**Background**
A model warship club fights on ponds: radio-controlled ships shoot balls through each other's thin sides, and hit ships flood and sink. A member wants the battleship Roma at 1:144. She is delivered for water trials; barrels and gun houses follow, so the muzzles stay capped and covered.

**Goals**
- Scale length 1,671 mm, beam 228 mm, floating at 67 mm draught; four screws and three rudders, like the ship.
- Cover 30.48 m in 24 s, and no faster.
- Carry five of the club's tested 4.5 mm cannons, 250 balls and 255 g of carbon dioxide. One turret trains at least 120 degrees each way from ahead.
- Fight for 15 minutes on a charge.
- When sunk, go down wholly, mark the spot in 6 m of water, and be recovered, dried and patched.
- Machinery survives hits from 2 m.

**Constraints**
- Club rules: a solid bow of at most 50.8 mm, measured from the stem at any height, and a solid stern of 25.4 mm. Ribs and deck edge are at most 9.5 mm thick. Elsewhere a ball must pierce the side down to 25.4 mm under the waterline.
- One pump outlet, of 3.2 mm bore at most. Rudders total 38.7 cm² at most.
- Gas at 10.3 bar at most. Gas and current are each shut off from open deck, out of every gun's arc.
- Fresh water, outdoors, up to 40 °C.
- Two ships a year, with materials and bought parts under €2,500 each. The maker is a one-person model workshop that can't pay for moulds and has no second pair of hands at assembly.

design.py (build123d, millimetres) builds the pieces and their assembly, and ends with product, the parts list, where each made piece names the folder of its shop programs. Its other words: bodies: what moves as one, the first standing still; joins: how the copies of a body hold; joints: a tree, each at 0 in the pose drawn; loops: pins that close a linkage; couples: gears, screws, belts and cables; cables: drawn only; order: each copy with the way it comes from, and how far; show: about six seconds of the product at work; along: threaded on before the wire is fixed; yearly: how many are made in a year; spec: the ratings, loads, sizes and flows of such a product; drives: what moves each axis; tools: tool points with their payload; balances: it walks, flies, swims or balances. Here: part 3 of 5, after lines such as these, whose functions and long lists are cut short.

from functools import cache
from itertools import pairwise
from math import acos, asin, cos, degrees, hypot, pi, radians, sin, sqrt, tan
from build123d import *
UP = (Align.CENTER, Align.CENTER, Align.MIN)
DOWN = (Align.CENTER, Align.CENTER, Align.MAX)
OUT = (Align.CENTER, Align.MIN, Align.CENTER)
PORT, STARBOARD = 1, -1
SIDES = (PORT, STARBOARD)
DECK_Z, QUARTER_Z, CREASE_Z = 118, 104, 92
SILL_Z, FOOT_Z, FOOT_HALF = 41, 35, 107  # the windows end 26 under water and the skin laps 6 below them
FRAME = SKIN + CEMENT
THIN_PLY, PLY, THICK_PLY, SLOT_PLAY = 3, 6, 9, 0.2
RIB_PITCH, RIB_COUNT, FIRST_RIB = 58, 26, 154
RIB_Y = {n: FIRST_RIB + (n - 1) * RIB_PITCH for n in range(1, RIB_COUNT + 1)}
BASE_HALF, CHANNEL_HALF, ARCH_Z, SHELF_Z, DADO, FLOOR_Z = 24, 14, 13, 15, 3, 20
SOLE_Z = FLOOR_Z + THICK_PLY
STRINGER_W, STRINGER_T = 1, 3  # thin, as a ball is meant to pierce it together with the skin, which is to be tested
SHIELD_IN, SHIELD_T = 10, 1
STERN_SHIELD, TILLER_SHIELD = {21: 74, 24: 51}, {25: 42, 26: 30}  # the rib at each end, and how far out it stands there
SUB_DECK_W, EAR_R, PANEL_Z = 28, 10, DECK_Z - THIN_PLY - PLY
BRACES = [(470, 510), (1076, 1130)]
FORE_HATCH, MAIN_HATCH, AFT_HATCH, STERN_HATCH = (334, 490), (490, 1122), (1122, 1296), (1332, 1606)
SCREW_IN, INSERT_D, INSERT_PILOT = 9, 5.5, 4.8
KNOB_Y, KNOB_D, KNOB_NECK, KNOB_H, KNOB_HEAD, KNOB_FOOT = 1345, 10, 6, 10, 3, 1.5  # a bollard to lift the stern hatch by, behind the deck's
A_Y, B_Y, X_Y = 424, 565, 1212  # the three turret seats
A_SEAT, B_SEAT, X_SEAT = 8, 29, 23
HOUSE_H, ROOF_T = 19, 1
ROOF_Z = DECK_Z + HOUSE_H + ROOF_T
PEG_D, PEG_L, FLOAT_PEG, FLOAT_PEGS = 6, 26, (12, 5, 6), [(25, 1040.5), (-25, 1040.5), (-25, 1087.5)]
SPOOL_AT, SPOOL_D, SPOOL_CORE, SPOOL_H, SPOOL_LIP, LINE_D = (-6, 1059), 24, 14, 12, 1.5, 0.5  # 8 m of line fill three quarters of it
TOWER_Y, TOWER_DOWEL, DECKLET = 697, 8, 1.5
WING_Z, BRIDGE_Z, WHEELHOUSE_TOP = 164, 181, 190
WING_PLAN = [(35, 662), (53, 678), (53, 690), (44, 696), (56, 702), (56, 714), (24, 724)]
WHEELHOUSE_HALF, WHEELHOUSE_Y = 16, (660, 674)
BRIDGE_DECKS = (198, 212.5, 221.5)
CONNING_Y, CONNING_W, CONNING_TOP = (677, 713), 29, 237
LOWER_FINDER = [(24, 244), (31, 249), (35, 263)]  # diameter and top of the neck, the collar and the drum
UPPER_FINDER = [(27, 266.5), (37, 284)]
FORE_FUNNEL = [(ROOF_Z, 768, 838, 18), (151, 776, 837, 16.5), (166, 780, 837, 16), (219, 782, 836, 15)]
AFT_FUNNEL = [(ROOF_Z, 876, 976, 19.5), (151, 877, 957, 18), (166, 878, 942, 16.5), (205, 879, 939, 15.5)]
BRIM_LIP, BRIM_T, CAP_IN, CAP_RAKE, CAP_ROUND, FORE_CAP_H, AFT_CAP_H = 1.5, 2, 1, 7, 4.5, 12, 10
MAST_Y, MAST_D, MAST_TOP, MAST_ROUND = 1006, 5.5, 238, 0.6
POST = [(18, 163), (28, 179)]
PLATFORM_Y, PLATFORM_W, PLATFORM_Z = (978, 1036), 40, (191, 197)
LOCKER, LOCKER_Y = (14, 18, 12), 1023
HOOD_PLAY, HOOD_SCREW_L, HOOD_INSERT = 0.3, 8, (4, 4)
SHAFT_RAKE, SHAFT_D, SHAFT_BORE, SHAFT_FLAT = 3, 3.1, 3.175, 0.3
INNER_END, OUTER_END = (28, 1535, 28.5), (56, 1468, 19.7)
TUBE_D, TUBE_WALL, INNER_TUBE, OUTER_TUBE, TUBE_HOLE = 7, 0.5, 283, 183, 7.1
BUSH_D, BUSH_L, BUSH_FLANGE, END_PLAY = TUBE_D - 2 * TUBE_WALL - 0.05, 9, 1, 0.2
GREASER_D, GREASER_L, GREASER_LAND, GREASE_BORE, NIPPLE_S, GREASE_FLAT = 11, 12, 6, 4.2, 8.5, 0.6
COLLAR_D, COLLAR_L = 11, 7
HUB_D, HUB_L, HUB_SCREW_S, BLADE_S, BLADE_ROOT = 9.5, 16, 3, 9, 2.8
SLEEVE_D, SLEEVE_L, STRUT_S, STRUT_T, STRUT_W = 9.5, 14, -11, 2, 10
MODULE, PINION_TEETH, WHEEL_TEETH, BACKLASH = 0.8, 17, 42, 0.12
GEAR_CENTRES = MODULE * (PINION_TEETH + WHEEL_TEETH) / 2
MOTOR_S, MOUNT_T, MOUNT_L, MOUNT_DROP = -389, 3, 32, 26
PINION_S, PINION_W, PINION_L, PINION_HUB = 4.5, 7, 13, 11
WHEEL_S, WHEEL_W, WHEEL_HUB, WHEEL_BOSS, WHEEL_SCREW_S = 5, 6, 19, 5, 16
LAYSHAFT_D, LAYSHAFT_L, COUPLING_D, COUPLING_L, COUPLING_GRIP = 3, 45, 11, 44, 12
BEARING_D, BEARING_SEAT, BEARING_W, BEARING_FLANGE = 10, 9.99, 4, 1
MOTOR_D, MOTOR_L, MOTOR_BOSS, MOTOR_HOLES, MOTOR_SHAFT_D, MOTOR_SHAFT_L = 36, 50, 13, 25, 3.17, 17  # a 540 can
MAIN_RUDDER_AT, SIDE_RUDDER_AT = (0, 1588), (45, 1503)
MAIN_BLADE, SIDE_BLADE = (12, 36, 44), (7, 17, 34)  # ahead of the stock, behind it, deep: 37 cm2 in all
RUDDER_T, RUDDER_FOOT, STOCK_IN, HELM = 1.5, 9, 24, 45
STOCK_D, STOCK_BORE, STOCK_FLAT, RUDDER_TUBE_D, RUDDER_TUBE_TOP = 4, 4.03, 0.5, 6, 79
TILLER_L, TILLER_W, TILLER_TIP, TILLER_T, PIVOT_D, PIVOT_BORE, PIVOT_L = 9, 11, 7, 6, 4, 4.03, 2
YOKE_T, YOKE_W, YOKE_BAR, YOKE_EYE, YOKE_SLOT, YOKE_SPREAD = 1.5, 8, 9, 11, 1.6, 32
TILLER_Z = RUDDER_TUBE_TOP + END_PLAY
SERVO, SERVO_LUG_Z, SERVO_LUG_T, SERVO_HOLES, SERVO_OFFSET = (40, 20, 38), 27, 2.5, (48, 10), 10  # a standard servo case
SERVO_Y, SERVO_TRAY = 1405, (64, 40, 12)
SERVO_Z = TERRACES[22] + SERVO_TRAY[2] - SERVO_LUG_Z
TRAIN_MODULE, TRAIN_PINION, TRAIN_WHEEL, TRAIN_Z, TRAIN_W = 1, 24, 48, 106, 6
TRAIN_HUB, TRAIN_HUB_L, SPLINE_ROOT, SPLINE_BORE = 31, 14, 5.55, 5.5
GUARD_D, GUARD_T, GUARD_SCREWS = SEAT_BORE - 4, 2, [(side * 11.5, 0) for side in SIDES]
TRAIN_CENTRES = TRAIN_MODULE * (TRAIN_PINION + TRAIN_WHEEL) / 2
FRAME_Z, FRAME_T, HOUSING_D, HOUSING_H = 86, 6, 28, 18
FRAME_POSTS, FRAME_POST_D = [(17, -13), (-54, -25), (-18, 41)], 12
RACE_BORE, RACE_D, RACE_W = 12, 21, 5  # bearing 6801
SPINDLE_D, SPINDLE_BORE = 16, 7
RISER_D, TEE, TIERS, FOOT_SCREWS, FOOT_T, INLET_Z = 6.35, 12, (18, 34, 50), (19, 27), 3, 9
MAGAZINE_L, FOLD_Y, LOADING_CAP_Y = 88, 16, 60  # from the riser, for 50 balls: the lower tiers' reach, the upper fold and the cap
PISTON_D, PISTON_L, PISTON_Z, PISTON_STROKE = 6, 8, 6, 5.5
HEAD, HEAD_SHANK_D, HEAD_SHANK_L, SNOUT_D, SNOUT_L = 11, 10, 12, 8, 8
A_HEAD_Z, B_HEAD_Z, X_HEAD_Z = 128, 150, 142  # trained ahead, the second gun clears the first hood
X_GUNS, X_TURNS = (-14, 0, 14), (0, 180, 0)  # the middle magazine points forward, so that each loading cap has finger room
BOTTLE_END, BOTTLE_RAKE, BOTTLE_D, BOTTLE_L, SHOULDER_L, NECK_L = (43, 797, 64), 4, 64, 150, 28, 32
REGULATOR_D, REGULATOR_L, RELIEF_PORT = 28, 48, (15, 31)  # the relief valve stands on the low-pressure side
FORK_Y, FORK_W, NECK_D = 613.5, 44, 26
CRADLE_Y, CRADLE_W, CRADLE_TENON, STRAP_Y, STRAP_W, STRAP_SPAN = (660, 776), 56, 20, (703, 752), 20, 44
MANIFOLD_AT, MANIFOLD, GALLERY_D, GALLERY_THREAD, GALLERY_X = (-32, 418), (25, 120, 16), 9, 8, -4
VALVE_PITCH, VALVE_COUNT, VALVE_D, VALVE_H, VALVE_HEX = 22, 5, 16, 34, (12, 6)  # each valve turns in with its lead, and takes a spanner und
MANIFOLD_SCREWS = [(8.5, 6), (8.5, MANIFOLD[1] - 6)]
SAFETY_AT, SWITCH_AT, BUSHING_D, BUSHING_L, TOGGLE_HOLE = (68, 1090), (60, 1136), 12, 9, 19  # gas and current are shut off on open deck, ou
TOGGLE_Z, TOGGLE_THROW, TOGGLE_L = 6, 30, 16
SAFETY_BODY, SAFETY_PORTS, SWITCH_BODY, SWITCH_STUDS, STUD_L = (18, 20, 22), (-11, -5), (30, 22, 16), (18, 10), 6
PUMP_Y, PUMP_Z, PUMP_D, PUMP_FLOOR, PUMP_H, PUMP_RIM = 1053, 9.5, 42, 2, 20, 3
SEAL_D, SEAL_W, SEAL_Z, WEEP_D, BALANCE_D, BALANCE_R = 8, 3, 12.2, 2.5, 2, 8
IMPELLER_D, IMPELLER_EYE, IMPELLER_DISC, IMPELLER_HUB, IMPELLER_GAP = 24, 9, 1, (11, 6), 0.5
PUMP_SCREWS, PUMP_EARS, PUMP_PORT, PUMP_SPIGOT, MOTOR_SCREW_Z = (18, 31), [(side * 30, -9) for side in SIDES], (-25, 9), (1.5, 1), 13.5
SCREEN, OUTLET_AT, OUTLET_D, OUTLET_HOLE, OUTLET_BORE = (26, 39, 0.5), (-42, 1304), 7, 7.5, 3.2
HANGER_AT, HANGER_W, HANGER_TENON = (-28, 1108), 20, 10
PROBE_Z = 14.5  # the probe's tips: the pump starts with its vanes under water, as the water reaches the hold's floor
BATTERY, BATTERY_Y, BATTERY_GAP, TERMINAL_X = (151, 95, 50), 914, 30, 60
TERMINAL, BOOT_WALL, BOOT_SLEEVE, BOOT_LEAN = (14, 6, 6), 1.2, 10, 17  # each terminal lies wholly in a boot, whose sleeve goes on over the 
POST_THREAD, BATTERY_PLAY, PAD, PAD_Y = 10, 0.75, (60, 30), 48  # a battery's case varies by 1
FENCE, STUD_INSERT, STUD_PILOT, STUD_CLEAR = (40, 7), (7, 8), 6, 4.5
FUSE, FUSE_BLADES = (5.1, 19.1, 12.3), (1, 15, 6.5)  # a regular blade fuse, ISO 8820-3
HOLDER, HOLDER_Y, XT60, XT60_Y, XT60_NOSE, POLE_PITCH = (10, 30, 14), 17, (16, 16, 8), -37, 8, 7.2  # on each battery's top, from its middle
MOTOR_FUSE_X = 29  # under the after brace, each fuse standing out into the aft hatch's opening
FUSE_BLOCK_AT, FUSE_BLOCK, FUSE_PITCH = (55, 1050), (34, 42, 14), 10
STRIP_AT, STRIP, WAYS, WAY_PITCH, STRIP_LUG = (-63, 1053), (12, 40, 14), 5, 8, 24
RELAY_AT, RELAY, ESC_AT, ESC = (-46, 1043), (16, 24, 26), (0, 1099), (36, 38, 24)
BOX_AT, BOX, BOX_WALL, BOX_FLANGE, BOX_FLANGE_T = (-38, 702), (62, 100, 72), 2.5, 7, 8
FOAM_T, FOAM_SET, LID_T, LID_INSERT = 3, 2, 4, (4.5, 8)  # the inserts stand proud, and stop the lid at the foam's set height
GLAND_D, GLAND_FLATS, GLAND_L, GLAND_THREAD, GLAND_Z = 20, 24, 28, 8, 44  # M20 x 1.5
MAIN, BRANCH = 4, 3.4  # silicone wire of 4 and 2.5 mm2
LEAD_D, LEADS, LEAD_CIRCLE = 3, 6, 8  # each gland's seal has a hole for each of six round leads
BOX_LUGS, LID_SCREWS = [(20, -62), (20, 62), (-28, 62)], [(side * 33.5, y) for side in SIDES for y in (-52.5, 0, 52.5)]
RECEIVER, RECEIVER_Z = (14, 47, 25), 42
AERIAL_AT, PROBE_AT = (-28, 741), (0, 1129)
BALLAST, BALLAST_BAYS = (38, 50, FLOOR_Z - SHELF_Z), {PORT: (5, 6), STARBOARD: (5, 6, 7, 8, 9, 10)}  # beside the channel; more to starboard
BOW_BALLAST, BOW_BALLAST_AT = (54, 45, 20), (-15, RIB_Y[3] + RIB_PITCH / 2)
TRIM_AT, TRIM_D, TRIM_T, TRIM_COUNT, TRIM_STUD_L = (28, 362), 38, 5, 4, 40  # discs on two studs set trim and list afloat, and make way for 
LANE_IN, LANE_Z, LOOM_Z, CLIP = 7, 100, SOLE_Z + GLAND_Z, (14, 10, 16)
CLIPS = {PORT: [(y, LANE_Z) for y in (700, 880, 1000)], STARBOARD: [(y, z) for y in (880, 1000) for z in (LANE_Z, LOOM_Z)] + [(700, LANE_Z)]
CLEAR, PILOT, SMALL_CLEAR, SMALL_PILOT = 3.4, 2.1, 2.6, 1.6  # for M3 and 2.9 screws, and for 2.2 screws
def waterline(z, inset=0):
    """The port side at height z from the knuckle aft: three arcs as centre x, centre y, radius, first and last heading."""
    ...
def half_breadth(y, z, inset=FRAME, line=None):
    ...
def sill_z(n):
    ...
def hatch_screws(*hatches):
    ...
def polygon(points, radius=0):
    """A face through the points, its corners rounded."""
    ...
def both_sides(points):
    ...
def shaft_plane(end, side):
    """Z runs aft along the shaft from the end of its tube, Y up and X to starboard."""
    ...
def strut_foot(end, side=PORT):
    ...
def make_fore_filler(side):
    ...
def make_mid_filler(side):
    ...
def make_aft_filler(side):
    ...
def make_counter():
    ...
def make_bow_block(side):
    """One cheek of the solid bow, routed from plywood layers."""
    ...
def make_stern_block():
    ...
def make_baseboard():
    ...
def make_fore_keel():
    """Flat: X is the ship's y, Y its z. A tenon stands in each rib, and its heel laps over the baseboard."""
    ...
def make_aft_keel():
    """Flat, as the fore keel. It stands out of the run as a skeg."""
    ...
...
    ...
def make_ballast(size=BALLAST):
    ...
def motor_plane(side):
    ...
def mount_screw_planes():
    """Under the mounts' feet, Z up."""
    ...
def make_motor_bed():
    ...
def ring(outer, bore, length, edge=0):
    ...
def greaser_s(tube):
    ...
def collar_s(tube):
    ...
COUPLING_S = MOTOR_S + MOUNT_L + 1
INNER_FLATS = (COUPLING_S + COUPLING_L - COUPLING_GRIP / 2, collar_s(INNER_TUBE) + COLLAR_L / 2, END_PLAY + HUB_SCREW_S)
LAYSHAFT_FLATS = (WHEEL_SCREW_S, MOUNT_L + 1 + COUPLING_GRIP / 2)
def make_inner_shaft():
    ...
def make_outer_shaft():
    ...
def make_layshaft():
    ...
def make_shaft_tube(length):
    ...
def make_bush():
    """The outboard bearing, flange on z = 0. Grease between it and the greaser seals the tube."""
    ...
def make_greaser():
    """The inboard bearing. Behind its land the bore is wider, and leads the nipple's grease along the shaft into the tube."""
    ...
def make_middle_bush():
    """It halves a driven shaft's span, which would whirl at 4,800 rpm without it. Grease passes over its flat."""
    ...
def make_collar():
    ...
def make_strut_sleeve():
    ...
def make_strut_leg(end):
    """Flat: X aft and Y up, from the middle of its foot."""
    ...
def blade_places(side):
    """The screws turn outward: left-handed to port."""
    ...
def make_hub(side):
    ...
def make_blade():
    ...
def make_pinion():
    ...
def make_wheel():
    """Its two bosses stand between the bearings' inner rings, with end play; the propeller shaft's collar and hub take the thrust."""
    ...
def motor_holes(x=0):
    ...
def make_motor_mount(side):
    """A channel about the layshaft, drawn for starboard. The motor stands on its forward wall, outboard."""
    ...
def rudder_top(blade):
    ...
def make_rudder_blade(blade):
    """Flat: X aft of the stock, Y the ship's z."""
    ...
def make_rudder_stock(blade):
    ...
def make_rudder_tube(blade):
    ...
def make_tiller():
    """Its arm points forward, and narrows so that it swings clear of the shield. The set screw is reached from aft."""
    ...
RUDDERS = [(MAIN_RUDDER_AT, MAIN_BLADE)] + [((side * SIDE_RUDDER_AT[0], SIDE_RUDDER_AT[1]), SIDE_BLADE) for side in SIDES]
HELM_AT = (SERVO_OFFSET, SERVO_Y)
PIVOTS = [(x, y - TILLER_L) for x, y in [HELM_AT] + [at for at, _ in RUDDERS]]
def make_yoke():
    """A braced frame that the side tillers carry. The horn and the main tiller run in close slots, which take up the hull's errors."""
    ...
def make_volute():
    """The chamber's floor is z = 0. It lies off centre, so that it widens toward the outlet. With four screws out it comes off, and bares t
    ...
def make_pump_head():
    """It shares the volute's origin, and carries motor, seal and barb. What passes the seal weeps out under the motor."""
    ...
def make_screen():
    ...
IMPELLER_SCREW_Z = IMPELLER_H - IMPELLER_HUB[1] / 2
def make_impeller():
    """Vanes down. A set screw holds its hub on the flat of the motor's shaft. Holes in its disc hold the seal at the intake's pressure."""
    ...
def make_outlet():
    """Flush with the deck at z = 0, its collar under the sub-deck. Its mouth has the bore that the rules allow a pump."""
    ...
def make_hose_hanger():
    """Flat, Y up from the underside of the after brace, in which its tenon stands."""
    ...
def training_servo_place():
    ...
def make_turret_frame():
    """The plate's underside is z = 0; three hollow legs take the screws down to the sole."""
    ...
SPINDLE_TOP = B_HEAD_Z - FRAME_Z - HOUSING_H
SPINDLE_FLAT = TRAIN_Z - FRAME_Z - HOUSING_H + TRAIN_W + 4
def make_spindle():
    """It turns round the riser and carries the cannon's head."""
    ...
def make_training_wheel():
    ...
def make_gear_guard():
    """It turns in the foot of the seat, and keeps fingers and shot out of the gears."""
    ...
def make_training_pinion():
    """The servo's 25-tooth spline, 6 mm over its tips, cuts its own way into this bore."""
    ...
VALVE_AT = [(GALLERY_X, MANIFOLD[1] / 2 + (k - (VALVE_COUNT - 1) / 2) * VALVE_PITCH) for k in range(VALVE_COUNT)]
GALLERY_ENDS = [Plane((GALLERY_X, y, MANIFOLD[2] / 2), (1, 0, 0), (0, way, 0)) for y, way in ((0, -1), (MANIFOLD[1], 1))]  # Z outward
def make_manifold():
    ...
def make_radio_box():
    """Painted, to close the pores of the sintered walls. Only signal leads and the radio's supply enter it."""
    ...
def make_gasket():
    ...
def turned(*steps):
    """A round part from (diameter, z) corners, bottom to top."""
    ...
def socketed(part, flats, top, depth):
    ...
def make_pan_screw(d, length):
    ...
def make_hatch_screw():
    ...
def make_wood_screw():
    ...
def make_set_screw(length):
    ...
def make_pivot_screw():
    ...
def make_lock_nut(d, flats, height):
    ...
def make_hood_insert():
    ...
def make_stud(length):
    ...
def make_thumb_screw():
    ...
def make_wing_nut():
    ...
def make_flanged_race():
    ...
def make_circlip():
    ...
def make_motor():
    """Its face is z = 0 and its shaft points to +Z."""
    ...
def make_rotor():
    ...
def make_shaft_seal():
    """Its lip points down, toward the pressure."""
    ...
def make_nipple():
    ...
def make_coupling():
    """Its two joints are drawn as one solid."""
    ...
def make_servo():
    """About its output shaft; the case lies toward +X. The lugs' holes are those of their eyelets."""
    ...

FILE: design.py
def make_servo_horn():
    top = TILLER_Z + TILLER_T - SERVO_Z
    with BuildPart() as horn:
        with Locations((0, 0, SERVO[2] - 8)):
            Cylinder(4, top - SERVO[2] + 8, align=UP)
        with BuildSketch(Plane.XY.offset(top)):
            with Locations((TILLER_L / 2, 0)):
                SlotCenterToCenter(TILLER_L, 9)
        extrude(amount=-4)
        with Locations((TILLER_L, 0, top)):
            Hole(1.5, 4)
    return horn.part


def make_servo_spline():
    """Drawn at the root of its teeth."""
    seat = TRAIN_Z - FRAME_Z - FRAME_T + SERVO_LUG_Z
    with BuildPart() as spline:
        add(turned((8, SERVO[2] - 8), (8, seat), (SPLINE_ROOT, seat), (SPLINE_ROOT, seat + TRAIN_W - 0.2)))
        with Locations((0, 0, seat + TRAIN_W)):
            Hole(1.5, 7)
    return spline.part


def barb(length=7):
    return turned((3, 0), (3, length - 3), (3.8, length - 3), (2.6, length))


def make_cannon(head_z):
    """A tested hobby unit: foot toward -Y, tee, riser, and the folded magazine toward +Y. Its passages are left solid."""
    bend = (TIERS[1] - TIERS[0]) / 2
    far = MAGAZINE_L - bend - RISER_D / 2
    with BuildPart() as cannon:
        with BuildLine(Plane.YZ) as path:
            Line((TEE / 2 - 1, TIERS[0]), (far, TIERS[0]))
            ThreePointArc((far, TIERS[0]), (far + bend, TIERS[0] + bend), (far, TIERS[1]))
            Line((far, TIERS[1]), (FOLD_Y, TIERS[1]))
            ThreePointArc((FOLD_Y, TIERS[1]), (FOLD_Y - bend, TIERS[1] + bend), (FOLD_Y, TIERS[2]))
            Line((FOLD_Y, TIERS[2]), (LOADING_CAP_Y + 1, TIERS[2]))
        with BuildSketch(Plane((0, TEE / 2 - 1, TIERS[0]), z_dir=(0, 1, 0))):
            Circle(RISER_D / 2)
        sweep(path=path.line)
        with BuildSketch(Plane((0, LOADING_CAP_Y, TIERS[2]), (0, 0, 1), (0, 1, 0))):  # loading cap
            RegularPolygon(5, 6)
        extrude(amount=10)
        Box(TEE, TEE, TIERS[0] + 8, align=UP)
        Box(TEE - 2, FOOT_SCREWS[1] + 5, FOOT_T, align=(Align.CENTER, Align.MAX, Align.MIN))
        with BuildSketch(Plane.XY.offset(TIERS[0] + 8)):
            RegularPolygon(5.8, 6)
        extrude(amount=8)
        Cylinder(RISER_D / 2, head_z - SOLE_Z - 2, align=UP)
        with Locations(Plane((0, -TEE / 2, INLET_Z), z_dir=(0, -1, 0))):
            add(barb())
        with Locations([(0, -y, FOOT_T) for y in FOOT_SCREWS]):
            Hole(CLEAR / 2, FOOT_T)
        with Locations((0, 0, PISTON_Z)):
            Cylinder(PISTON_D / 2 + 0.04, PISTON_L + PISTON_STROKE, align=UP, mode=Mode.SUBTRACT)
    return cannon.part


def make_cannon_head():
    """The elbow on a riser, its snout capped until a barrel is fitted."""
    with BuildPart() as head:
        Box(HEAD, HEAD, HEAD, align=UP)
        Cylinder(HEAD_SHANK_D / 2, HEAD_SHANK_L, align=DOWN)
        with BuildSketch(Plane.YZ.offset(HEAD / 2)):
            with Locations((0, HEAD / 2)):
                RegularPolygon(SNOUT_D / 2, 6, major_radius=False)
        extrude(amount=SNOUT_L)
        with Locations((0, 0, -2)):
            Cylinder(RISER_D / 2 + 0.02, HEAD_SHANK_L, align=DOWN, mode=Mode.SUBTRACT)
    return head.part


NECK_S = BOTTLE_L + SHOULDER_L + NECK_L


def make_bottle():
    """Its pin valve ends in the 0.825-14 thread of paintball bottles."""
    with BuildPart() as bottle:
        with BuildSketch(Plane.XZ):
            with BuildLine():
                r, shoulder = BOTTLE_D / 2, BOTTLE_L + SHOULDER_L
                Polyline((NECK_D / 2, shoulder), (NECK_D / 2, NECK_S - 2), (10.5, NECK_S - 2), (10.5, NECK_S + 10), (0, NECK_S + 10), (0, 0), (r - 6, 0))
                RadiusArc((r - 6, 0), (r, 6), -6)
                Line((r, 6), (r, BOTTLE_L))
                TangentArc((r, BOTTLE_L), (NECK_D / 2, shoulder), tangent=(0, 1))
            make_face()
        revolve(axis=Axis.Z)
    return bottle.part


def relief_plane():
    return Plane((0, *RELIEF_PORT), (1, 0, 0), (0, 1, 0))


def make_regulator():
    with BuildPart() as regulator:
        add(turned((REGULATOR_D, 0), (REGULATOR_D, 20), (REGULATOR_D - 3, 20), (REGULATOR_D - 3, 22), (REGULATOR_D, 22), (REGULATOR_D, REGULATOR_L - 8), (14, REGULATOR_L - 4), (14, REGULATOR_L)))
        with Locations([Plane((0, 0, 15), z_dir=way) for way in ((0, 1, 0), (0, -1, 0))]):  # fill valve and burst disc
            Cylinder(4.5, REGULATOR_D / 2 + 7, align=UP)
        with Locations((0, 0, REGULATOR_L)):
            add(barb(8))
        Cylinder(10.5, 10, align=UP, mode=Mode.SUBTRACT)
        with Locations(relief_plane()):
            Cylinder(5, 3, align=DOWN)
            Hole(2.5, 6)
    return regulator.part


def make_relief_valve():
    with BuildPart() as valve:
        add(turned((5, -4), (5, 0), (8, 0), (8, 12), (6, 13)))
        with BuildSketch():
            RegularPolygon(4.5, 6, major_radius=False)
        extrude(amount=4)
        with Locations(Plane.XZ * Pos(0, 8)):  # vents
            Hole(1.25)
    return valve.part


def make_strap(y):
    """A loop about the bottle's axis, down through the sole."""
    drop = (bottle_z(y) - FLOOR_Z) * cos(radians(BOTTLE_RAKE)) + 1.2
    r, web = BOTTLE_D / 2, STRAP_SPAN / 2 - 1.5
    touch = (r * cos(radians(28)), -r * sin(radians(28)))
    with BuildPart() as strap:
        with BuildSketch() as inside:
            with BuildLine():
                ThreePointArc(touch, (0, r), (-touch[0], touch[1]))
                Polyline(touch, (web + 0.3, THICK_PLY + 1 - drop), (web + 0.3, -drop), (-web - 0.3, -drop), (-web - 0.3, THICK_PLY + 1 - drop), (-touch[0], touch[1]))
            make_face()
        with BuildSketch(mode=Mode.PRIVATE) as outside:
            offset(inside.sketch, 1.2)
        extrude(outside.sketch - inside.sketch, STRAP_W / 2, both=True)
    return strap.part


def make_valve():
    """Three ways: in by the stud, out by the barb, and from the barb to the exhaust in its hexagon when it is off."""
    with BuildPart() as valve:
        flats, neck = VALVE_HEX
        add(turned((5, -3.5), (5, neck), (VALVE_D, neck), (VALVE_D, VALVE_H - 1), (VALVE_D - 2, VALVE_H)))
        with BuildSketch():
            RegularPolygon(flats / 2, 6, major_radius=False, rotation=30)
        extrude(amount=neck)
        with Locations((0, 0, VALVE_H)):
            add(barb(6))
        with Locations(Plane.YZ * Pos(0, 3, 6)):
            Hole(1.25, 4)
    return valve.part


def make_inlet_fitting():
    with BuildPart() as fitting:
        Cylinder(5, 6, align=DOWN)
        with BuildSketch():
            RegularPolygon(6, 6, major_radius=False)
        extrude(amount=5)
        with Locations((0, 0, 5)):
            add(barb(8))
    return fitting.part


def make_gallery_plug():
    with BuildPart() as plug:
        add(socketed(turned((10, -6), (10, 0), (14, 0), (14, 3)), 5, 3, 4))
    return plug.part


def toggle_body(size, fittings):
    """Hangs under a panel at z = 0; its lever swings in the YZ plane."""
    with BuildPart() as body:
        Box(*size, align=DOWN)
        Cylinder(BUSHING_D / 2, BUSHING_L, align=UP)
        for plane, fitting in fittings:
            with Locations(plane):
                add(fitting)
        with BuildSketch(Plane.YZ):
            lean, half = tan(radians(TOGGLE_THROW / 2)), 1.5 / cos(radians(TOGGLE_THROW / 2))
            add(polygon(both_sides([(half, TOGGLE_Z), (half + 6 * lean, TOGGLE_Z + 6)])))
        extrude(amount=1.6, both=True, mode=Mode.SUBTRACT)
        with Locations((0, 0, TOGGLE_Z)):
            Sphere(2.55, mode=Mode.SUBTRACT)
    return body.part


def make_safety_valve():
    return toggle_body(SAFETY_BODY, [(Plane((0, -SAFETY_BODY[1] / 2, z), z_dir=(0, -1, 0)), barb()) for z in SAFETY_PORTS])


def make_main_switch():
    return toggle_body(SWITCH_BODY, [(Plane((x, y, -SWITCH_BODY[2]), z_dir=(0, 0, -1)), make_dowel(4, STUD_L)) for x, y in grid(SWITCH_STUDS)])


def make_toggle():
    with BuildPart() as lever:
        Sphere(2.5)
        Cylinder(1.5, TOGGLE_L, align=UP)
    return lever.part


def make_battery():
    """Lying flat, its terminals toward +Y and the plus to -X."""
    with BuildPart() as battery:
        Box(*BATTERY)
        fillet(battery.edges().filter_by(Axis.Y), 2)
        with Locations([(side * TERMINAL_X, BATTERY[1] / 2, 0) for side in SIDES]):
            Box(*TERMINAL, align=OUT)
    return battery.part

def boot_sleeve():
    """Where the lead leaves the terminal, Z along it."""
    return Location((0, TERMINAL[1] / 2 + 1, TERMINAL[2] / 2), (-BOOT_LEAN, 0, 0))


def make_terminal_boot():
    """Stretched over the terminal, its mouth on the battery's case."""
    width, length, height = TERMINAL
    with BuildPart() as boot:
        Box(width + 2 * BOOT_WALL, length + BOOT_WALL, height + 2 * BOOT_WALL, align=OUT)
        fillet(boot.edges().filter_by(Axis.Y), BOOT_WALL)
        with Locations(boot_sleeve()):
            Cylinder(MAIN / 2 + 0.8, BOOT_SLEEVE, align=UP)
        Box(width - 0.08, length, height - 0.08, align=OUT, mode=Mode.SUBTRACT)
        with Locations(boot_sleeve() * Pos(0, 0, -1)):
            Cylinder(MAIN / 2 + 0.05, 2 * BOOT_SLEEVE, align=UP, mode=Mode.SUBTRACT)
    return boot.part


def make_terminal_strip():
    """One brass bar, the common minus."""
    with BuildPart() as strip:
        Box(*STRIP, align=UP)
        with BuildSketch():
            SlotCenterPoint((0, 0), STRIP_SCREWS[0], 8)
            with Locations(STRIP_SCREWS):
                Circle(CLEAR / 2, mode=Mode.SUBTRACT)
        extrude(amount=4)
        with Locations((0, 0, STRIP[2])):
            with GridLocations(0, WAY_PITCH, 1, WAYS):
                Hole(2.5, 3)
    return strip.part


def fuse_carrier(size, seats, screws=()):
    with BuildPart() as carrier:
        Box(*size, align=UP)
        with Locations([seat * Pos(0, 0, size[2]) for seat in seats]):
            Box(FUSE_BLADES[0] - 0.06, FUSE_BLADES[1], FUSE_BLADES[2] + 0.5, align=DOWN, mode=Mode.SUBTRACT)
        for at in screws:
            with Locations(at):
                Hole(CLEAR / 2)
    return carrier.part


def make_fuse_holder():
    return fuse_carrier(HOLDER, [Location()])


def make_fuse_block():
    return fuse_carrier(FUSE_BLOCK, [Location(at, 90) for at in FUSE_SEATS], FUSE_BLOCK_SCREWS)


def make_fuse():
    with BuildPart() as fuse:
        Box(*FUSE, align=UP)
        Box(*FUSE_BLADES, align=DOWN)
    return fuse.part


def keyed(y0, y1, inset=0):
    """The XT60 section from y0 to y1: its minus side is bevelled, so that it mates one way only."""
    half, top, bevel = XT60[0] / 2 - inset, XT60[2] - inset, 2.5 - inset / 2
    with BuildPart() as body:
        with BuildSketch(Plane.XZ.offset(-y1)):
            add(polygon([(-half, inset), (half - bevel, inset), (half, inset + bevel), (half, top - bevel), (half - bevel, top), (-half, top)]))
        extrude(amount=y1 - y0)
    return body.part


def make_battery_plug():
    """On the battery's leads, its contacts hidden in the nose toward -Y."""
    with BuildPart() as plug:
        add([keyed(0, XT60[1] / 2), keyed(-XT60_NOSE, 0, 0.8)])
    return plug.part


def make_battery_socket():
    """On the ship's leads, about the plug's nose."""
    with BuildPart() as socket:
        add(keyed(-XT60[1], 0))
        add(keyed(-XT60_NOSE - 0.3, 0, 0.82), mode=Mode.SUBTRACT)
    return socket.part


def make_block(size):
    with BuildPart() as block:
        Box(*size, align=UP)
        fillet(block.edges().filter_by(Axis.Z), 2)
    return block.part


def make_speed_controller():
    with BuildPart() as controller:
        add(make_block(ESC))
        with Locations((0, 4, ESC[2])):  # cooling fins
            with GridLocations(4, 0, 7, 1):
                Box(2, 14, 5, align=DOWN, mode=Mode.SUBTRACT)
    return controller.part


def make_gland():
    with BuildPart() as gland:
        add(turned((GLAND_D, -GLAND_THREAD), (GLAND_D, 8), (GLAND_FLATS, 8), (GLAND_FLATS, GLAND_L - 7), (GLAND_D - 4, GLAND_L)))
        with BuildSketch():
            RegularPolygon(GLAND_FLATS / 2, 6, major_radius=False)
        extrude(amount=5)
        with PolarLocations(LEAD_CIRCLE / 2, LEADS):
            Hole(LEAD_D / 2 + 0.05)
    return gland.part


def make_probe():
    with BuildPart() as probe:
        add(turned((10, -7), (10, 0), (14, 0), (14, 4)))
        with Locations([(side * 3, 0, 0) for side in SIDES]):
            Cylinder(0.75, SOLE_Z - PROBE_Z, align=DOWN)
    return probe.part


def make_clip():
    """Its pad lies on x = 0, its eye toward -X."""
    with BuildPart() as clip:
        Box(*CLIP, align=(Align.MAX, Align.CENTER, Align.CENTER))
        with Locations((-CLIP[0] / 2, 0)):
            Box(CLIP[0] - 2.4, CLIP[1], CLIP[2] - 3, mode=Mode.SUBTRACT)
    return clip.part


def make_spool():
    """The line pays off over its upper lip."""
    lip = SPOOL_H - SPOOL_LIP
    return turned((PEG_D, -THIN_PLY), (PEG_D, 0), (SPOOL_D, 0), (SPOOL_D, SPOOL_LIP), (SPOOL_CORE, SPOOL_LIP), (SPOOL_CORE, lip), (SPOOL_D, lip), (SPOOL_D - 2, SPOOL_H))


# ---------------------------------------------------------------- places

def copies(piece, places):
    return [place * piece for place in places]


def on_tower(z):
    return Location((0, TOWER_Y, z))


def at_rib(n):
    return Location(Plane.XZ.offset(-RIB_Y[n] - PLY / 2))


def at_height(points, z):
    return [Location((x, y, z)) for x, y in points]


def set_screw_at(place, z, tip, length):
    """A set screw along place's Y, whose tip is at that radius."""
    return place * Location((0, tip + length, z), (-90, 0, 0))


def lane(side, y, z):
    """The cable lane under the deck rim, just inboard of the shield."""
    return side * (half_breadth(y, FOOT_Z, FRAME + SHIELD_IN + 0.1 + SHIELD_T + LANE_IN, waterline)), y, z


def shield_place(shield, side):
    a, b = shield_ends(shield, side)
    return Location(Plane(a, b - a, (b - a).cross(Vector(0, 0, 1))))


def clip_place(side, y, z):
    wall = Vector(lane(side, y, z)) + (side * LANE_IN, 0, 0)
    along = Vector(lane(side, y + 5, 0)) - Vector(lane(side, y - 5, 0))
    return Location(Plane(wall - Vector(side * 0.03, 0, 0), (side * along.Y, -side * along.X, 0), (0, 0, 1)))


SHAFTS = [Location(shaft_plane(end, side)) for end in (INNER_END, OUTER_END) for side in SIDES]
TUBES = [INNER_TUBE] * 2 + [OUTER_TUBE] * 2
GEARS = [Location(motor_plane(side)) for side in SIDES]
MOTORS = [place * Pos(-side * GEAR_CENTRES, 0) for place, side in zip(GEARS, SIDES)]
ROTORS = [MOTORS[0] * Rot(0, 0, 180 / PINION_TEETH), MOTORS[1]]
RACES = [place * seat for place in GEARS for seat in (Location(), Location((0, 0, MOUNT_L), (180, 0, 0)))]
HUBS = [place * Pos(0, 0, END_PLAY) for place in SHAFTS]
TILLERS = [Location((*at, 0)) for at, _ in RUDDERS]
PUMP = Location((0, PUMP_Y, PUMP_Z + PUMP_FLOOR))
IMPELLER = PUMP * Location((0, 0, IMPELLER_GAP), 90)
PUMP_MOTOR = PUMP * Location((0, 0, PUMP_H), (180, 0, 90))
TURRET = Location((0, B_Y, FRAME_Z))
SPINDLE = TURRET * Pos(0, 0, HOUSING_H)
TRAINER = TURRET * training_servo_place()
CANNONS = [Location((0, A_Y, SOLE_Z), 180), Location((0, B_Y, SOLE_Z))] + [Location((x, X_Y, SOLE_Z), turn) for x, turn in zip(X_GUNS, X_TURNS)]
HEADS = [Location((0, A_Y, A_HEAD_Z)), Location((0, B_Y, B_HEAD_Z), 180)] + [Location((x, X_Y, X_HEAD_Z), 90) for x in X_GUNS]
HOODS = [Location((0, y, z + HEAD)) for y, z in ((A_Y, A_HEAD_Z), (B_Y, B_HEAD_Z), (X_Y, X_HEAD_Z))]
HOOD_SCREW_AT = [place * Location(plane.offset(HOOD_SCREW_L)) for place, plane in zip(HOODS, HOOD_SCREWS)]
HELM_SERVO = Location((*HELM_AT, SERVO_Z), 180)
GREASERS = [place * Pos(0, 0, greaser_s(tube)) for place, tube in zip(SHAFTS, TUBES)]
REGULATOR = Location(bottle_plane().offset(NECK_S))
BATTERIES = [Location((0, BATTERY_Y - way * (BATTERY_GAP + BATTERY[1]) / 2, SOLE_Z + BATTERY[2] / 2), 90 - 90 * way) for way in SIDES]
HOLDERS = [place * Pos(-TERMINAL_X, HOLDER_Y, BATTERY[2] / 2) for place in BATTERIES]
BOOTS = [place * Pos(side * TERMINAL_X, BATTERY[1] / 2) for place in BATTERIES for side in (-1, 1)]  # each battery's plus, then its minus
MOTOR_HOLDERS = [Location(Plane((side * MOTOR_FUSE_X, BRACES[1][1] - HOLDER[2], PANEL_Z - HOLDER[0] / 2), (0, 0, 1), (0, 1, 0))) for side in SIDES]
COUPLERS = [place * Pos(POLE_PITCH / 2 - TERMINAL_X, XT60_Y, BATTERY[2] / 2) for place in BATTERIES]
FUSES = [Location((x, y, SOLE_Z + FUSE_BLOCK[2]), 90) for x, y in shifted(FUSE_BLOCK_AT, FUSE_SEATS)]
TRIM_Z = SILL_Z + THICK_PLY
RADIO = Location((*BOX_AT, SOLE_Z))
GAS = Location((*MANIFOLD_AT, SOLE_Z))
BRIDGE_TOP = SOLE_Z + BRIDGE_POST_L + THICK_PLY
LID_Z, RECEIVER_X = BOX[2] + FOAM_SET, BOX[0] / 2 - BOX_WALL - RECEIVER[0] / 2
HATCH_AT = at_height(hatch_screws(FORE_HATCH, MAIN_HATCH, AFT_HATCH), DECK_Z) + at_height(hatch_screws(STERN_HATCH), QUARTER_Z)
SHAFT_TIP = SHAFT_D / 2 - SHAFT_FLAT
FLIP = Rot(180, 0, 0)

if __name__ == "__main__":
    tapping, fuse = make_pan_screw(2.9, 9.5), make_fuse()
    motor, rotor, servo = make_motor(), make_rotor(), make_servo()
    piston, cannon_head = make_dowel(PISTON_D, PISTON_L), make_cannon_head()
    assembly = Compound(children=[
        Location() * make_baseboard(),  # Baseboard-1
        Location(Plane.YZ.offset(-PLY / 2)) * make_fore_keel(),  # Fore keel-1
        Location(Plane.YZ.offset(-PLY / 2)) * make_aft_keel(),  # Aft keel-1
        Location() * make_fore_filler(PORT),  # Port fore filler-1
        Location() * make_fore_filler(STARBOARD),  # Starboard fore filler-1
        Location() * make_mid_filler(PORT),  # Port mid filler-1
        Location() * make_mid_filler(STARBOARD),  # Starboard mid filler-1
        Location() * make_aft_filler(PORT),  # Port aft filler-1
        Location() * make_aft_filler(STARBOARD),  # Starboard aft filler-1
        Location() * make_bow_block(PORT),  # Port bow block-1
        Location() * make_bow_block(STARBOARD),  # Starboard bow block-1
        Location() * make_counter(),  # Counter-1
        Location() * make_stern_block(),  # Stern block-1
        at_rib(1) * make_rib(1),  # Rib 01-1
        at_rib(2) * make_rib(2),  # Rib 02-1
        at_rib(3) * make_rib(3),  # Rib 03-1
        at_rib(4) * make_rib(4),  # Rib 04-1
        at_rib(5) * make_rib(5),  # Rib 05-1
        at_rib(6) * make_rib(6),  # Rib 06-1
        at_rib(7) * make_rib(7),  # Rib 07-1
        at_rib(8) * make_rib(8),  # Rib 08-1
        at_rib(9) * make_rib(9),  # Rib 09-1
        at_rib(10) * make_rib(10),  # Rib 10-1
        at_rib(11) * make_rib(11),  # Rib 11-1
        at_rib(12) * make_rib(12),  # Rib 12-1
        at_rib(13) * make_rib(13),  # Rib 13-1
        at_rib(14) * make_rib(14),  # Rib 14-1
        at_rib(15) * make_rib(15),  # Rib 15-1
        at_rib(16) * make_rib(16),  # Rib 16-1
        at_rib(17) * make_rib(17),  # Rib 17-1
        at_rib(18) * make_rib(18),  # Rib 18-1
        at_rib(19) * make_rib(19),  # Rib 19-1
        at_rib(20) * make_rib(20),  # Rib 20-1
        at_rib(21) * make_rib(21),  # Rib 21-1
        at_rib(22) * make_rib(22),  # Rib 22-1
        at_rib(23) * make_rib(23),  # Rib 23-1
        at_rib(24) * make_rib(24),  # Rib 24-1
        at_rib(25) * make_rib(25),  # Rib 25-1
        at_rib(26) * make_rib(26),  # Rib 26-1
        Location((0, 0, CREASE_Z - STRINGER_T / 2)) * make_stringer(),  # Stringer-1
        Location((0, 0, CREASE_Z + STRINGER_T / 2), (0, 180, 0)) * make_stringer(),  # Stringer-2
        Location() * make_shield(PORT),  # Port shield-1
        Location() * make_shield(STARBOARD),  # Starboard shield-1
        *copies(make_flat_shield(STERN_SHIELD), [shield_place(STERN_SHIELD, side) for side in SIDES]),  # Stern shield
        *copies(make_bay_shield(), [Location(bay_shield_plane(side)) for side in SIDES]),  # Bay shield
        *copies(make_flat_shield(TILLER_SHIELD), [shield_place(TILLER_SHIELD, side) for side in SIDES]),  # Tiller shield
        Location() * make_sub_deck(),  # Sub-deck-1
        Location((0, 0, QUARTER_Z - THIN_PLY - PLY)) * make_stern_sub_deck(),  # Stern sub-deck-1
        Location() * make_panel("bow", PORT),  # Port bow panel-1
        Location() * make_panel("fore belt", PORT),  # Port fore belt panel-1
        Location() * make_panel("waist belt", PORT),  # Port waist belt panel-1
        Location() * make_panel("stern belt", PORT),  # Port stern belt panel-1
        Location() * make_panel("fore strake", PORT),  # Port fore strake panel-1
        Location() * make_panel("waist strake", PORT),  # Port waist strake panel-1
        Location() * make_panel("stern strake", PORT),  # Port stern strake panel-1
        Location() * make_panel("bow", STARBOARD),  # Starboard bow panel-1
        Location() * make_panel("fore belt", STARBOARD),  # Starboard fore belt panel-1
        Location() * make_panel("waist belt", STARBOARD),  # Starboard waist belt panel-1
        Location() * make_panel("stern belt", STARBOARD),  # Starboard stern belt panel-1
        Location() * make_panel("fore strake", STARBOARD),  # Starboard fore strake panel-1
        Location() * make_panel("waist strake", STARBOARD),  # Starboard waist strake panel-1
        Location() * make_panel("stern strake", STARBOARD),  # Starboard stern strake panel-1
        Location() * make_upper_deck(),  # Upper deck-1
        Location((0, 0, QUARTER_Z - THIN_PLY)) * make_stern_deck(),  # Stern deck-1
        Location((0, 0, DECK_Z - THIN_PLY)) * make_fore_hatch(),  # Fore hatch-1
        Location((0, 0, DECK_Z - THIN_PLY)) * make_main_hatch(),  # Main hatch-1
        Location((0, 0, DECK_Z - THIN_PLY)) * make_aft_hatch(),  # Aft hatch-1
        Location((0, 0, QUARTER_Z - THIN_PLY)) * make_stern_hatch(),  # Stern hatch-1
        Location((0, KNOB_Y, QUARTER_Z)) * make_knob(),  # Hatch knob-1
        Location((0, A_Y, DECK_Z)) * make_seat(A_SEAT),  # A seat-1
        Location((0, B_Y, DECK_Z)) * make_seat(B_SEAT),  # B seat-1
        Location((0, X_Y, DECK_Z)) * make_seat(X_SEAT),  # X seat-1
        HOODS[0] * make_a_hood(),  # A hood-1
        HOODS[1] * make_b_hood(),  # B hood-1
        HOODS[2] * make_x_hood(),  # X hood-1

        Location((0, 0, DECK_Z)) * make_deckhouse(),  # Deckhouse-1
        Location((0, 0, DECK_Z + HOUSE_H)) * make_roof(),  # Roof-1
        *copies(make_cleat(), [Location((x, y, DECK_Z)) for x, y in cleat_places()]),  # Cleat
        Location((0, 0, DECK_Z)) * make_float(),  # After house-1
        Location((0, 0, DECK_Z + HOUSE_H)) * make_float_roof(),  # After roof-1
        *copies(make_dowel(PEG_D, PEG_L), [Location((x, y, ROOF_Z - PEG_L / 2)) for x, y in funnel_pegs("fore", "aft")]),  # Peg
        *copies(make_float_peg(), at_height(FLOAT_PEGS, DECK_Z)),  # Float peg
        on_tower(DECK_Z - THIN_PLY) * make_tower_dowel(),  # Tower dowel-1
        on_tower(ROOF_Z) * make_tower_foot(),  # Tower foot-1
        on_tower(WING_Z) * make_wing_deck(),  # Wing deck-1
        Location((0, sum(WHEELHOUSE_Y) / 2, WING_Z)) * make_wheelhouse(),  # Wheelhouse-1
        *copies(make_wing_screen(), [Location((side * (WING_PLAN[0][0] + WHEELHOUSE_HALF) / 2, WING_PLAN[0][1], (WING_Z + BRIDGE_Z) / 2), (90, 0, 0)) for side in SIDES]),  # Wing screen
        on_tower(BRIDGE_Z) * make_lower_bridge(),  # Lower bridge-1
        on_tower(BRIDGE_DECKS[0] + DECKLET) * make_bridge_level(1),  # Middle bridge-1
        on_tower(BRIDGE_DECKS[1] + DECKLET) * make_bridge_level(2),  # Upper bridge-1
        *copies(make_bridge_deck(), [on_tower(z) for z in BRIDGE_DECKS]),  # Bridge deck
        on_tower(BRIDGE_DECKS[2] + DECKLET) * make_conning_level(),  # Conning level-1
        on_tower(CONNING_TOP) * make_lower_rangefinder(),  # Lower rangefinder-1
        on_tower(LOWER_FINDER[-1][1]) * make_upper_rangefinder(),  # Upper rangefinder-1
        on_tower(UPPER_FINDER[-1][1]) * make_director(),  # Director-1
        *copies(make_director_arm(), [on_tower(UPPER_FINDER[-1][1]) * Rot(0, 0, turn) for turn in (0, 180)]),  # Director arm
        Location((0, 0, ROOF_Z)) * make_fore_funnel(),  # Fore funnel-1
        Location((0, 0, ROOF_Z)) * make_aft_funnel(),  # Aft funnel-1
        Location((0, 0, FORE_FUNNEL[-1][0])) * make_funnel_cap(FORE_FUNNEL, FORE_CAP_H),  # Fore funnel cap-1
        Location((0, 0, AFT_FUNNEL[-1][0])) * make_funnel_cap(AFT_FUNNEL, AFT_CAP_H),  # Aft funnel cap-1
        Location((0, 0, ROOF_Z)) * make_casing(),  # Casing-1
        Location((0, MAST_Y, DECK_Z - THIN_PLY)) * make_mast(),  # Mast-1
        Location((0, MAST_Y, ROOF_Z)) * make_after_tower(),  # After tower-1
        Location((0, MAST_Y, POST[-1][1])) * make_platform(),  # Platform-1
        Location((0, LOCKER_Y, PLATFORM_Z[1])) * make_locker(),  # Locker-1
        *copies(make_hatch_screw(), HATCH_AT),  # Hatch screw
        *copies(ring(INSERT_D, 3, PLY), [place * Pos(0, 0, -THIN_PLY - PLY) for place in HATCH_AT]),  # Hatch insert
        *copies(make_wood_screw(), [Location(plane.offset(-0.1)) for plane in house_screw_planes()]),  # Deckhouse screw
        *copies(make_set_screw(HOOD_SCREW_L), HOOD_SCREW_AT),  # Hood screw
        *copies(make_hood_insert(), HOOD_SCREW_AT),  # Hood insert
        Location((*SPOOL_AT, DECK_Z)) * make_spool(),  # Spool-1

        Location((0, 0, FLOOR_Z)) * make_sole(),  # Sole-1
        Location((0, 0, FLOOR_Z)) * make_gun_bed(),  # Gun bed-1
        Location() * make_motor_bed(),  # Motor bed-1
        Location((0, SERVO_Y, sill_z(22)), 180) * make_servo_tray(),  # Servo tray-1
        *copies(make_ballast(), at_height([(side * (CHANNEL_HALF + BALLAST[0] / 2), RIB_Y[n] + RIB_PITCH / 2) for side in SIDES for n in BALLAST_BAYS[side]], SHELF_Z)),  # Ballast
        Location((*BOW_BALLAST_AT, SILL_Z)) * make_ballast(BOW_BALLAST),  # Bow ballast-1
        *copies(make_trim_pad(), at_height(TRIMS, SILL_Z)),  # Trim pad
        *copies(ring(STUD_INSERT[0], 4, STUD_INSERT[1]), at_height(TRIMS, TRIM_Z - STUD_INSERT[1]) + at_height(POST_AT, SOLE_Z - STUD_INSERT[1])),  # Stud insert
        *copies(make_stud(TRIM_STUD_L), at_height(TRIMS, TRIM_Z - STUD_INSERT[1] + TRIM_STUD_L)),  # Trim stud
        *copies(make_trim_weight(), [place for k in range(TRIM_COUNT) for place in at_height(TRIMS, TRIM_Z + k * TRIM_T)]),  # Trim weight
        *copies(make_wing_nut(), [Location((*at, TRIM_Z + TRIM_COUNT * TRIM_T), 90) for at in TRIMS]),  # Trim nut
        *copies(make_clip(), [clip_place(side, *at) for side in SIDES for at in CLIPS[side]]),  # Clip

        Location(Plane((INNER_END[0] - STRUT_T / 2, *tuple(strut_foot(INNER_END))[1:]), (0, 1, 0), (1, 0, 0))) * make_strut_leg(INNER_END),  # Inner strut leg-1
        Location(Plane((-INNER_END[0] - STRUT_T / 2, *tuple(strut_foot(INNER_END))[1:]), (0, 1, 0), (1, 0, 0))) * make_strut_leg(INNER_END),  # Inner strut leg-2
        Location(Plane((OUTER_END[0] - STRUT_T / 2, *tuple(strut_foot(OUTER_END))[1:]), (0, 1, 0), (1, 0, 0))) * make_strut_leg(OUTER_END),  # Outer strut leg-1
        Location(Plane((-OUTER_END[0] - STRUT_T / 2, *tuple(strut_foot(OUTER_END))[1:]), (0, 1, 0), (1, 0, 0))) * make_strut_leg(OUTER_END),  # Outer strut leg-2
        *copies(make_strut_sleeve(), [place * Pos(0, 0, STRUT_S - SLEEVE_L / 2) for place in SHAFTS]),  # Strut sleeve
        *copies(make_shaft_tube(INNER_TUBE), [place * Pos(0, 0, -BUSH_FLANGE - INNER_TUBE) for place in SHAFTS[:2]]),  # Inner tube
        *copies(make_shaft_tube(OUTER_TUBE), [place * Pos(0, 0, -BUSH_FLANGE - OUTER_TUBE) for place in SHAFTS[2:]]),  # Outer tube
        *copies(make_bush(), [place * FLIP for place in SHAFTS]),  # Bush
        *copies(make_greaser(), GREASERS),  # Greaser
        *copies(make_nipple(), [set_screw_at(place, NIPPLE_S, GREASER_D / 2, 0) for place in GREASERS]),  # Grease nipple
        *copies(make_middle_bush(), [place * Pos(0, 0, -BUSH_FLANGE - (INNER_TUBE + BUSH_L) / 2) for place in SHAFTS[:2]]),  # Middle bush
        *copies(make_inner_shaft(), SHAFTS[:2]),  # Inner shaft
        *copies(make_outer_shaft(), SHAFTS[2:]),  # Outer shaft
        *copies(make_collar(), [place * Pos(0, 0, collar_s(tube)) for place, tube in zip(SHAFTS, TUBES)]),  # Collar
        *copies(make_set_screw(4), [set_screw_at(place, collar_s(tube) + COLLAR_L / 2, SHAFT_TIP, 4) for place, tube in zip(SHAFTS, TUBES)]),  # Collar screw
        *copies(make_hub(PORT), HUBS[::2]),  # Left-hand hub
        *copies(make_hub(STARBOARD), HUBS[1::2]),  # Right-hand hub
        *copies(make_blade(), [hub * place for hub, side in zip(HUBS, SIDES * 2) for place in blade_places(side)]),  # Blade
        *copies(make_set_screw(3), [set_screw_at(hub, HUB_SCREW_S, SHAFT_TIP, 3) for hub in HUBS]),  # Hub screw
        GEARS[0] * make_motor_mount(PORT),  # Port motor mount-1
        GEARS[1] * make_motor_mount(STARBOARD),  # Starboard motor mount-1
        *copies(tapping, [Location(plane.offset(MOUNT_T)) for plane in mount_screw_planes()]),  # Mount screw
        *copies(make_flanged_race(), RACES),  # Layshaft outer ring
        *copies(ring(5.2, LAYSHAFT_D, BEARING_W), RACES),  # Layshaft inner ring
        *copies(make_layshaft(), GEARS),  # Layshaft
        *copies(make_wheel(), GEARS),  # Wheel
        *copies(make_set_screw(8), [set_screw_at(place, WHEEL_SCREW_S, LAYSHAFT_D / 2 - SHAFT_FLAT, 8) for place in GEARS]),  # Wheel screw
        *copies(make_coupling(), [place * Pos(0, 0, COUPLING_S) for place in SHAFTS[:2]]),  # Coupling
        *copies(make_set_screw(4), [set_screw_at(place, z, tip, 4) for place in GEARS
                                    for z, tip in ((LAYSHAFT_FLATS[1], LAYSHAFT_D / 2 - SHAFT_FLAT), (INNER_FLATS[0] - MOTOR_S, SHAFT_TIP))]),  # Coupling screw
        *copies(motor, MOTORS + [PUMP_MOTOR]),  # Motor
        *copies(rotor, ROTORS + [PUMP_MOTOR]),  # Rotor
        *copies(make_pan_screw(3, 6), [place * Pos(x, y, MOUNT_T) for place in MOTORS for x, y in motor_holes()]),  # Motor screw
        *copies(make_pinion(), [place * Pos(0, 0, PINION_S) for place in ROTORS]),  # Pinion
        *copies(make_set_screw(4), [set_screw_at(place, PINION_S + PINION_L - 3, MOTOR_SHAFT_D / 2 - SHAFT_FLAT, 4) for place in ROTORS]),  # Pinion screw

        Location(Plane((-RUDDER_T / 2, MAIN_RUDDER_AT[1], 0), (0, 1, 0), (1, 0, 0))) * make_rudder_blade(MAIN_BLADE),  # Main rudder blade-1
        *copies(make_rudder_blade(SIDE_BLADE), [Location(Plane((x - RUDDER_T / 2, y, 0), (0, 1, 0), (1, 0, 0))) for (x, y), _ in RUDDERS[1:]]),  # Side rudder blade
        TILLERS[0] * make_rudder_stock(MAIN_BLADE),  # Main stock-1
        *copies(make_rudder_stock(SIDE_BLADE), TILLERS[1:]),  # Side stock
        TILLERS[0] * Pos(0, 0, rudder_top(MAIN_BLADE) + END_PLAY) * make_rudder_tube(MAIN_BLADE),  # Main rudder tube-1
        *copies(make_rudder_tube(SIDE_BLADE), [place * Pos(0, 0, rudder_top(SIDE_BLADE) + END_PLAY) for place in TILLERS[1:]]),  # Side rudder tube
        *copies(make_tiller(), [place * Pos(0, 0, TILLER_Z) for place in TILLERS]),  # Tiller
        *copies(make_set_screw(4), [set_screw_at(place, TILLER_Z + TILLER_T / 2, STOCK_D / 2 - STOCK_FLAT, 4) for place in TILLERS]),  # Tiller screw
        Location((0, 0, TILLER_Z + TILLER_T + (PIVOT_L - YOKE_T) / 2)) * make_yoke(),  # Yoke-1
        *copies(make_pivot_screw(), at_height(PIVOTS, TILLER_Z + TILLER_T)),  # Pivot screw
        HELM_SERVO * servo,  # Rudder servo-1
        Location((*HELM_AT, SERVO_Z), -90) * make_servo_horn(),  # Servo horn-1
        *copies(make_pan_screw(2.2, 9.5), at_height(grid(SERVO_HOLES, (0, SERVO_Y)), SERVO_Z + SERVO_LUG_Z + SERVO_LUG_T)
                + [TRAINER * Pos(x, y, SERVO_LUG_Z + SERVO_LUG_T) for x, y in grid(SERVO_HOLES, (SERVO_OFFSET, 0))]),  # Servo screw

        PUMP * make_volute(),  # Volute-1
        PUMP * Pos(0, 0, SEAL_Z) * make_shaft_seal(),  # Shaft seal-1
        PUMP * make_pump_head(),  # Pump head-1
        PUMP * Pos(0, 0, -PUMP_FLOOR - SCREEN[2]) * make_screen(),  # Screen-1

        IMPELLER * make_impeller(),  # Impeller-1
        set_screw_at(IMPELLER, IMPELLER_SCREW_Z, MOTOR_SHAFT_D / 2 - SHAFT_FLAT, 4) * make_set_screw(4),  # Impeller screw-1
        *copies(make_pan_screw(2.9, 19), [PUMP * Pos(x, y, -PUMP_FLOOR - SCREEN[2]) * FLIP for x, y in grid(PUMP_SCREWS)]),  # Pump screw
        *copies(make_pan_screw(3, 10), [PUMP_MOTOR * Pos(x, y, PUMP_H - MOTOR_SCREW_Z) for x, y in motor_holes()]),  # Pump motor screw
        *copies(tapping, at_height(shifted((0, PUMP_Y), PUMP_EARS), SOLE_Z + FOOT_T)),  # Pump foot screw
        Location(Plane.XZ.offset(-HANGER_AT[1] - PLY / 2)) * Pos(HANGER_AT[0], PANEL_Z) * make_hose_hanger(),  # Hose hanger-1
        Location((*OUTLET_AT, DECK_Z)) * make_outlet(),  # Outlet-1
        Location((*PROBE_AT, SOLE_Z)) * make_probe(),  # Water probe-1

        TURRET * make_turret_frame(),  # Turret frame-1
        *copies(tapping, at_height(shifted((0, B_Y), FRAME_POSTS), SOLE_Z + FOOT_T)),  # Frame screw
        *copies(ring(RACE_D, 15.2, RACE_W), [SPINDLE * Pos(0, 0, -k * RACE_W) for k in (1, 2)]),  # Turret outer ring
        *copies(ring(14.9, RACE_BORE, RACE_W), [SPINDLE * Pos(0, 0, -k * RACE_W) for k in (1, 2)]),  # Turret inner ring
        SPINDLE * make_spindle(),  # Spindle-1
        SPINDLE * Pos(0, 0, -2 * RACE_W - 1.05) * make_circlip(),  # Circlip-1
        Location((0, B_Y, TRAIN_Z)) * make_training_wheel(),  # Training wheel-1
        set_screw_at(SPINDLE, SPINDLE_FLAT, SPINDLE_D / 2 - 0.5, 8) * make_set_screw(8),  # Training wheel screw-1
        Location((0, B_Y, TRAIN_Z + TRAIN_HUB_L)) * make_gear_guard(),  # Gear guard-1
        *copies(make_pan_screw(2.2, 6.5), at_height(shifted((0, B_Y), GUARD_SCREWS), TRAIN_Z + TRAIN_HUB_L + GUARD_T)),  # Guard screw
        set_screw_at(SPINDLE, SPINDLE_TOP - HEAD_SHANK_L / 2, HEAD_SHANK_D / 2, 3) * make_set_screw(3),  # Head screw-1
        TRAINER * servo,  # Training servo-1
        TRAINER * make_servo_spline(),  # Servo spline-1
        Location((-TRAIN_CENTRES, B_Y, TRAIN_Z), 180 / TRAIN_PINION) * make_training_pinion(),  # Training pinion-1
        Location((-TRAIN_CENTRES, B_Y, TRAIN_Z + TRAIN_W)) * ring(7, 3.2, 0.5),  # Spline washer-1
        Location((-TRAIN_CENTRES, B_Y, TRAIN_Z + TRAIN_W + 0.5)) * make_pan_screw(3, 6),  # Spline screw-1

        CANNONS[0] * make_cannon(A_HEAD_Z),  # A cannon-1
        CANNONS[1] * make_cannon(B_HEAD_Z),  # B cannon-1
        *copies(make_cannon(X_HEAD_Z), CANNONS[2:]),  # X cannon
        CANNONS[0] * Pos(0, 0, PISTON_Z) * piston,  # A piston-1
        CANNONS[1] * Pos(0, 0, PISTON_Z) * piston,  # B piston-1
        *copies(piston, [place * Pos(0, 0, PISTON_Z) for place in CANNONS[2:]]),  # X piston
        *copies(cannon_head, HEADS),  # Cannon head
        *copies(tapping, at_height(A_SCREWS + B_SCREWS + X_SCREWS, SOLE_Z + FOOT_T)),  # Cannon screw
        Location(Plane.XZ.offset(-CRADLE_Y[0] - THICK_PLY / 2)) * Pos(BOTTLE_END[0], SOLE_Z) * make_cradle(CRADLE_Y[0]),  # Fore cradle-1
        Location(Plane.XZ.offset(-CRADLE_Y[1] - THICK_PLY / 2)) * Pos(BOTTLE_END[0], SOLE_Z) * make_cradle(CRADLE_Y[1]),  # Aft cradle-1
        Location(Plane.XZ.offset(-FORK_Y - THICK_PLY / 2)) * Pos(BOTTLE_END[0], SOLE_Z) * make_neck_fork(),  # Neck fork-1
        Location(bottle_plane()) * make_bottle(),  # Bottle-1
        REGULATOR * make_regulator(),  # Regulator-1
        REGULATOR * Location(relief_plane()) * make_relief_valve(),  # Relief valve-1
        Location(bottle_plane().offset(BOTTLE_END[1] - STRAP_Y[0])) * make_strap(STRAP_Y[0]),  # Fore strap-1
        Location(bottle_plane().offset(BOTTLE_END[1] - STRAP_Y[1])) * make_strap(STRAP_Y[1]),  # Aft strap-1
        GAS * make_manifold(),  # Manifold-1
        GAS * Location(GALLERY_ENDS[0]) * make_inlet_fitting(),  # Inlet fitting-1
        GAS * Location(GALLERY_ENDS[1]) * make_gallery_plug(),  # Gallery plug-1
        *copies(make_valve(), [GAS * Pos(x, y, MANIFOLD[2]) for x, y in VALVE_AT]),  # Firing valve
        *copies(make_pan_screw(2.9, 22), [GAS * Pos(x, y, MANIFOLD[2]) for x, y in MANIFOLD_SCREWS]),  # Manifold screw
        Location((*SAFETY_AT, PANEL_Z)) * make_safety_valve(),  # Safety valve-1
        Location((*SAFETY_AT, PANEL_Z + TOGGLE_Z), (-TOGGLE_THROW / 2, 0, 0)) * make_toggle(),  # Valve lever-1
        Location((*SWITCH_AT, PANEL_Z)) * make_main_switch(),  # Main switch-1
        Location((*SWITCH_AT, PANEL_Z + TOGGLE_Z), (-TOGGLE_THROW / 2, 0, 0)) * make_toggle(),  # Switch lever-1
        *copies(make_lock_nut(BUSHING_D, 15, 2.5), at_height([SAFETY_AT, SWITCH_AT], PANEL_Z + PLY)),  # Panel nut

        *copies(make_battery(), BATTERIES),  # Battery
        *copies(make_terminal_boot(), BOOTS),  # Terminal boot
        *copies(make_fuse_holder(), HOLDERS + MOTOR_HOLDERS),  # Fuse holder
        *copies(fuse, [place * Pos(0, 0, HOLDER[2]) for place in HOLDERS]),  # Fuse
        *copies(fuse, [place * Pos(0, 0, HOLDER[2]) for place in MOTOR_HOLDERS]),  # Motor fuse
        *copies(make_battery_plug(), COUPLERS),  # Battery plug
        *copies(make_battery_socket(), COUPLERS),  # Battery socket
        *copies(make_fence(), at_height([(0, y) for y in FENCE_Y], SOLE_Z)),  # Fence
        *copies(make_bridge_post(), at_height(POST_AT, SOLE_Z)),  # Bridge post
        *copies(make_stud(2 * STUD_INSERT[1]), at_height(POST_AT, SOLE_Z + STUD_INSERT[1])),  # Post screw
        Location((0, 0, BRIDGE_TOP - THICK_PLY)) * make_battery_bridge(),  # Battery bridge-1
        *copies(make_battery_pad(), at_height([(0, BATTERY_Y + way * PAD_Y) for way in SIDES], BRIDGE_TOP - THICK_PLY - FOAM_T)),  # Battery pad
        *copies(make_thumb_screw(), at_height(POST_AT, BRIDGE_TOP)),  # Bridge screw
        Location((*STRIP_AT, SOLE_Z)) * make_terminal_strip(),  # Terminal strip-1
        *copies(make_pan_screw(2.9, 13), at_height(shifted(STRIP_AT, STRIP_SCREWS), SOLE_Z + 4)),  # Terminal screw
        Location((*FUSE_BLOCK_AT, SOLE_Z)) * make_fuse_block(),  # Fuse block-1
        *copies(make_pan_screw(2.9, 22), at_height(shifted(FUSE_BLOCK_AT, FUSE_BLOCK_SCREWS), SOLE_Z + FUSE_BLOCK[2])),  # Fuse block screw
        FUSES[0] * fuse,  # Pump fuse-1
        FUSES[1] * fuse,  # Drive fuse-1
        FUSES[2] * fuse,  # Radio fuse-1
        Location((*RELAY_AT, SOLE_Z)) * make_block(RELAY),  # Pump relay-1
        Location((*ESC_AT, SOLE_Z)) * make_speed_controller(),  # Speed controller-1
        RADIO * make_radio_box(),  # Radio box-1
        *copies(tapping, [RADIO * Pos(x, y, FOOT_T) for x, y in BOX_LUGS]),  # Box screw
        *copies(ring(LID_INSERT[0], 3, LID_INSERT[1]), [RADIO * Pos(x, y, LID_Z) * FLIP for x, y in LID_SCREWS]),  # Lid insert
        RADIO * Pos(0, 0, BOX[2]) * make_gasket(),  # Gasket-1
